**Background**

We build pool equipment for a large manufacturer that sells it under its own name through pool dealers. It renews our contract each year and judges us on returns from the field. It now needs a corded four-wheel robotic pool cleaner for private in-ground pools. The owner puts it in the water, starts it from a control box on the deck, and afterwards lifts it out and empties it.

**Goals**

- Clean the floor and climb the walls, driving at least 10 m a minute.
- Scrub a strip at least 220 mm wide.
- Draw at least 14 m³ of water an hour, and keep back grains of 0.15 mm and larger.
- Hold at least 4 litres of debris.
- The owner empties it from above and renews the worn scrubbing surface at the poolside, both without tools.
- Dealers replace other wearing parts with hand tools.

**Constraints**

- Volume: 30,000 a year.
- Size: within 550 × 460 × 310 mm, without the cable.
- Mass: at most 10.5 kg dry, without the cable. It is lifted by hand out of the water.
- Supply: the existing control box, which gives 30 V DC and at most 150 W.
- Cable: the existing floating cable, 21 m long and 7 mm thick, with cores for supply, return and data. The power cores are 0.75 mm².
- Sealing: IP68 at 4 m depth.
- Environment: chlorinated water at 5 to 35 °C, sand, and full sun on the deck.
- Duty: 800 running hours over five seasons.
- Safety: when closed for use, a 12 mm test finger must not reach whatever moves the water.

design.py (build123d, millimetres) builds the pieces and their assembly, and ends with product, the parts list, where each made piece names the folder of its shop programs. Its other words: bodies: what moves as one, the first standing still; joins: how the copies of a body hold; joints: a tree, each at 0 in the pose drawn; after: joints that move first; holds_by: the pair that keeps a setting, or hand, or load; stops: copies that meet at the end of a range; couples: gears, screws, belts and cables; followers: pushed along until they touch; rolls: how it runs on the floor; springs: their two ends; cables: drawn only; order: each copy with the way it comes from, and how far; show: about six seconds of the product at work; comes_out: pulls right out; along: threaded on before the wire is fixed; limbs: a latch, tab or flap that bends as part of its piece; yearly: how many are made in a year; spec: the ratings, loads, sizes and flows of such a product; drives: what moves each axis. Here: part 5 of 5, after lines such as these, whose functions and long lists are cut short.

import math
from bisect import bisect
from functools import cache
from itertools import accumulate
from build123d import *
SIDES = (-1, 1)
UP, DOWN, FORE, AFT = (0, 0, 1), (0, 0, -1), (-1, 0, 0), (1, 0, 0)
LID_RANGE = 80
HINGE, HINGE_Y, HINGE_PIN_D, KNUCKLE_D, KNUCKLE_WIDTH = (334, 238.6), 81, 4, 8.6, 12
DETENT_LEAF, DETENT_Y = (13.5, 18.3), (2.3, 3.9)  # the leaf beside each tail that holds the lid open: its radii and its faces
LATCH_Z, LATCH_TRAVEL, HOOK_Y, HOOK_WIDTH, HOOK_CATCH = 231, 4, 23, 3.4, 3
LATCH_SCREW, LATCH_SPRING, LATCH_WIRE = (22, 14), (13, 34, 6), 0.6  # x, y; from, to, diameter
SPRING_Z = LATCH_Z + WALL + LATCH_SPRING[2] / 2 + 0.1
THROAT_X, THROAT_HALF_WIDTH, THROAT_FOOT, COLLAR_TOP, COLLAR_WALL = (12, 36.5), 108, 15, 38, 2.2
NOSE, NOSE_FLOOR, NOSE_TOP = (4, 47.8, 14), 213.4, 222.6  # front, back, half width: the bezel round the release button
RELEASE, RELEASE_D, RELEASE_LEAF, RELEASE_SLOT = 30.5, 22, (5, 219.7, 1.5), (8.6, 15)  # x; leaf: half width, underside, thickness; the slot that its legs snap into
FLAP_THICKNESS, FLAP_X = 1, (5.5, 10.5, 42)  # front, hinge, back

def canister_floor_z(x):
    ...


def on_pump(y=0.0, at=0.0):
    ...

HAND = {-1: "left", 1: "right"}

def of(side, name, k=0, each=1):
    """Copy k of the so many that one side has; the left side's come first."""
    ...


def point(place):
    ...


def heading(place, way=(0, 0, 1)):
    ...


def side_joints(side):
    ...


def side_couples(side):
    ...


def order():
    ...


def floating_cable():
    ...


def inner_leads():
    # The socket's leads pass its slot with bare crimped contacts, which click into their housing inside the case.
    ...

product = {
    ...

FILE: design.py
    "joints": [*side_joints(-1), *side_joints(1),
               {"name": "propeller", "type": "hinge", "on": "frame", "moves": "propeller", "at": point(on_pump()), "axis": heading(on_pump(), (0, 0, -1))},
               {"name": "lid", "type": "hinge", "on": "frame", "moves": "lid", "at": [HINGE[0], 0, HINGE[1]], "axis": [0, 1, 0], "range": [0, LID_RANGE], "after": {"latch": LATCH_TRAVEL}, "holds_by": "hand"},
               {"name": "latch", "type": "slide", "on": "lid", "moves": "latch", "at": [LATCH_SCREW[0], 0, LATCH_Z], "axis": [1, 0, 0], "range": [0, LATCH_TRAVEL]},
               {"name": "canister", "type": "slide", "on": "frame", "moves": "canister", "at": [sum(THROAT_X) / 2, 0, COLLAR_TOP], "axis": [0, 0, 1], "range": [0, 110], "comes_out": True, "holds_by": "hand",
                "after": {"latch": LATCH_TRAVEL, "lid": LID_RANGE}}],
    "stops": [{"joint": "lid", "at": LID_RANGE, "between": ["Hinge arm-1", "Upper shell-1"]}, *({"joint": "latch", "at": at, "between": ["Latch-1", "Lid-1"]} for at in (0, LATCH_TRAVEL)),
              {"joint": "canister", "at": 0, "between": ["Canister front-1", "Lower shell-1"]}],
    "couples": [*side_couples(-1), *side_couples(1)],
    "rolls": {"along": list(FORE), "wheels": [[f"{HAND[side]} {end.lower()} wheel", of(side, f"{end} tyre")] for side in SIDES for end in ("Front", "Rear")], "driven_by": "left front wheel"},
    "limbs": [{"name": "flap", "of": "Intake flap-1", "box": [[FLAP_X[1] - FLAP_X[0] + 1, -THROAT_HALF_WIDTH - 1, -1], [FLAP_X[2], THROAT_HALF_WIDTH + 1, FLAP_THICKNESS + 1]],
               "at": [FLAP_X[1] + 1.5, 0, canister_floor_z(FLAP_X[1]) + FLAP_THICKNESS], "axis": [0, -1, 0], "range": [0, 55]},
              {"name": "release", "of": "Canister button-1", "box": [[RELEASE_SLOT[1] + 2, -RELEASE_D, NOSE_FLOOR + 1], [NOSE[1], RELEASE_D, NOSE_TOP + 2]],
               "at": [RELEASE_SLOT[1] + 2, 0, RELEASE_LEAF[1] + RELEASE_LEAF[2] / 2], "axis": [0, 1, 0], "range": [0, 4.2]},
              *({"name": f"{HAND[side]} detent", "of": of(side, "Hinge arm"), "box": [[HINGE[0] - 20, DETENT_Y[0] - 0.1, HINGE[1] - 20], [HINGE[0] + 2, 8, HINGE[1] - 4.5]],
                 "at": [HINGE[0] - 15.3, side * HINGE_Y + sum(DETENT_Y) / 2, HINGE[1] - 4.5], "axis": [0.66, 0, 0.75], "range": [-3.2, 0]} for side in SIDES)],
    "followers": [{"joint": f"{HAND[side]} detent", "between": [of(side, "Hinge arm"), "Upper shell-1"], "toward": 1} for side in SIDES],
    "springs": [{"copy": "Latch spring-1", "from": ["latch", [LATCH_SPRING[0], 0, SPRING_Z]], "to": ["lid", [LATCH_SPRING[1], 0, SPRING_Z]]}],
    # A traction motor gives 0.021 N m at 3,650 rpm; 183 to 1 at two thirds efficiency makes 2.5 N m at 20 rpm. The bridges limit the current to 1 A, which gives twice that.
    "drives": [*({"joint": f"{HAND[side]} front wheel", "by": [of(side, "Drive motor"), of(side, "Drive rotor")], "rated": 2.5, "peak": 5, "speed": 120} for side in SIDES),
               {"joint": "propeller", "by": ["Pump motor-1", "Pump rotor-1"], "rated": 0.25, "peak": 0.5, "speed": 16800}],
    # Rails: 30 V, 5 A from the control box (it has the stop key, which cuts the supply), by the floating cable, its plug and the socket to header J1, with the data line;
    # 12 V, 0.1 A from the board's converter U1 for the pump's gate driver; 3.3 V, 0.05 A from regulator U2 for the controller and the motion sensor.
    # Left and right motors: 24 V by pulse width, 0.55 A (1 A at the limit), from bridges U3 and U4 by the XH headers J2 and J3. Pump: 24 V, 4 A, from switch Q2 by the VH header J4.
    # To stop, back or turn, the controller halves the pump's speed, which leaves a quarter of the jet's 5 N of forward push.
    # It also slows the pump while the two traction motors together draw more than 1.1 A, to stay within the control box's 150 W.
    # There are no brakes or encoders: the gears hold the robot, and the motors' currents tell a stall.
    "cables": [floating_cable(), *inner_leads()],
    "order": order(),
    "show": [{"move": {"left front wheel": 200, "right front wheel": 200, "propeller": 2160, "flap": 45}, "seconds": 2.6, "steady": True}, {"move": {"flap": 0, "latch": LATCH_TRAVEL}, "seconds": 0.4},
             {"move": {"lid": LID_RANGE}, "seconds": 1}, {"move": {"canister": 100}, "seconds": 1}, {"move": {"canister": 0}, "seconds": 0.7}, {"move": {"lid": 0}, "seconds": 0.7}, {"move": {"latch": 0}, "seconds": 0.2}],
    "spec": {"size": [480, 430, 270], "grams": 9500, "volts": 30, "watts": 150, "ip": 68, "depth_m": 4,
             "flows": [{"of": "water", "bar": 0.1, "in": [sum(THROAT_X) / 2, 0, THROAT_FOOT + 5], "out": point(on_pump(20, 85)), "open": {"flap": 55}, "bore": 6}]},
}
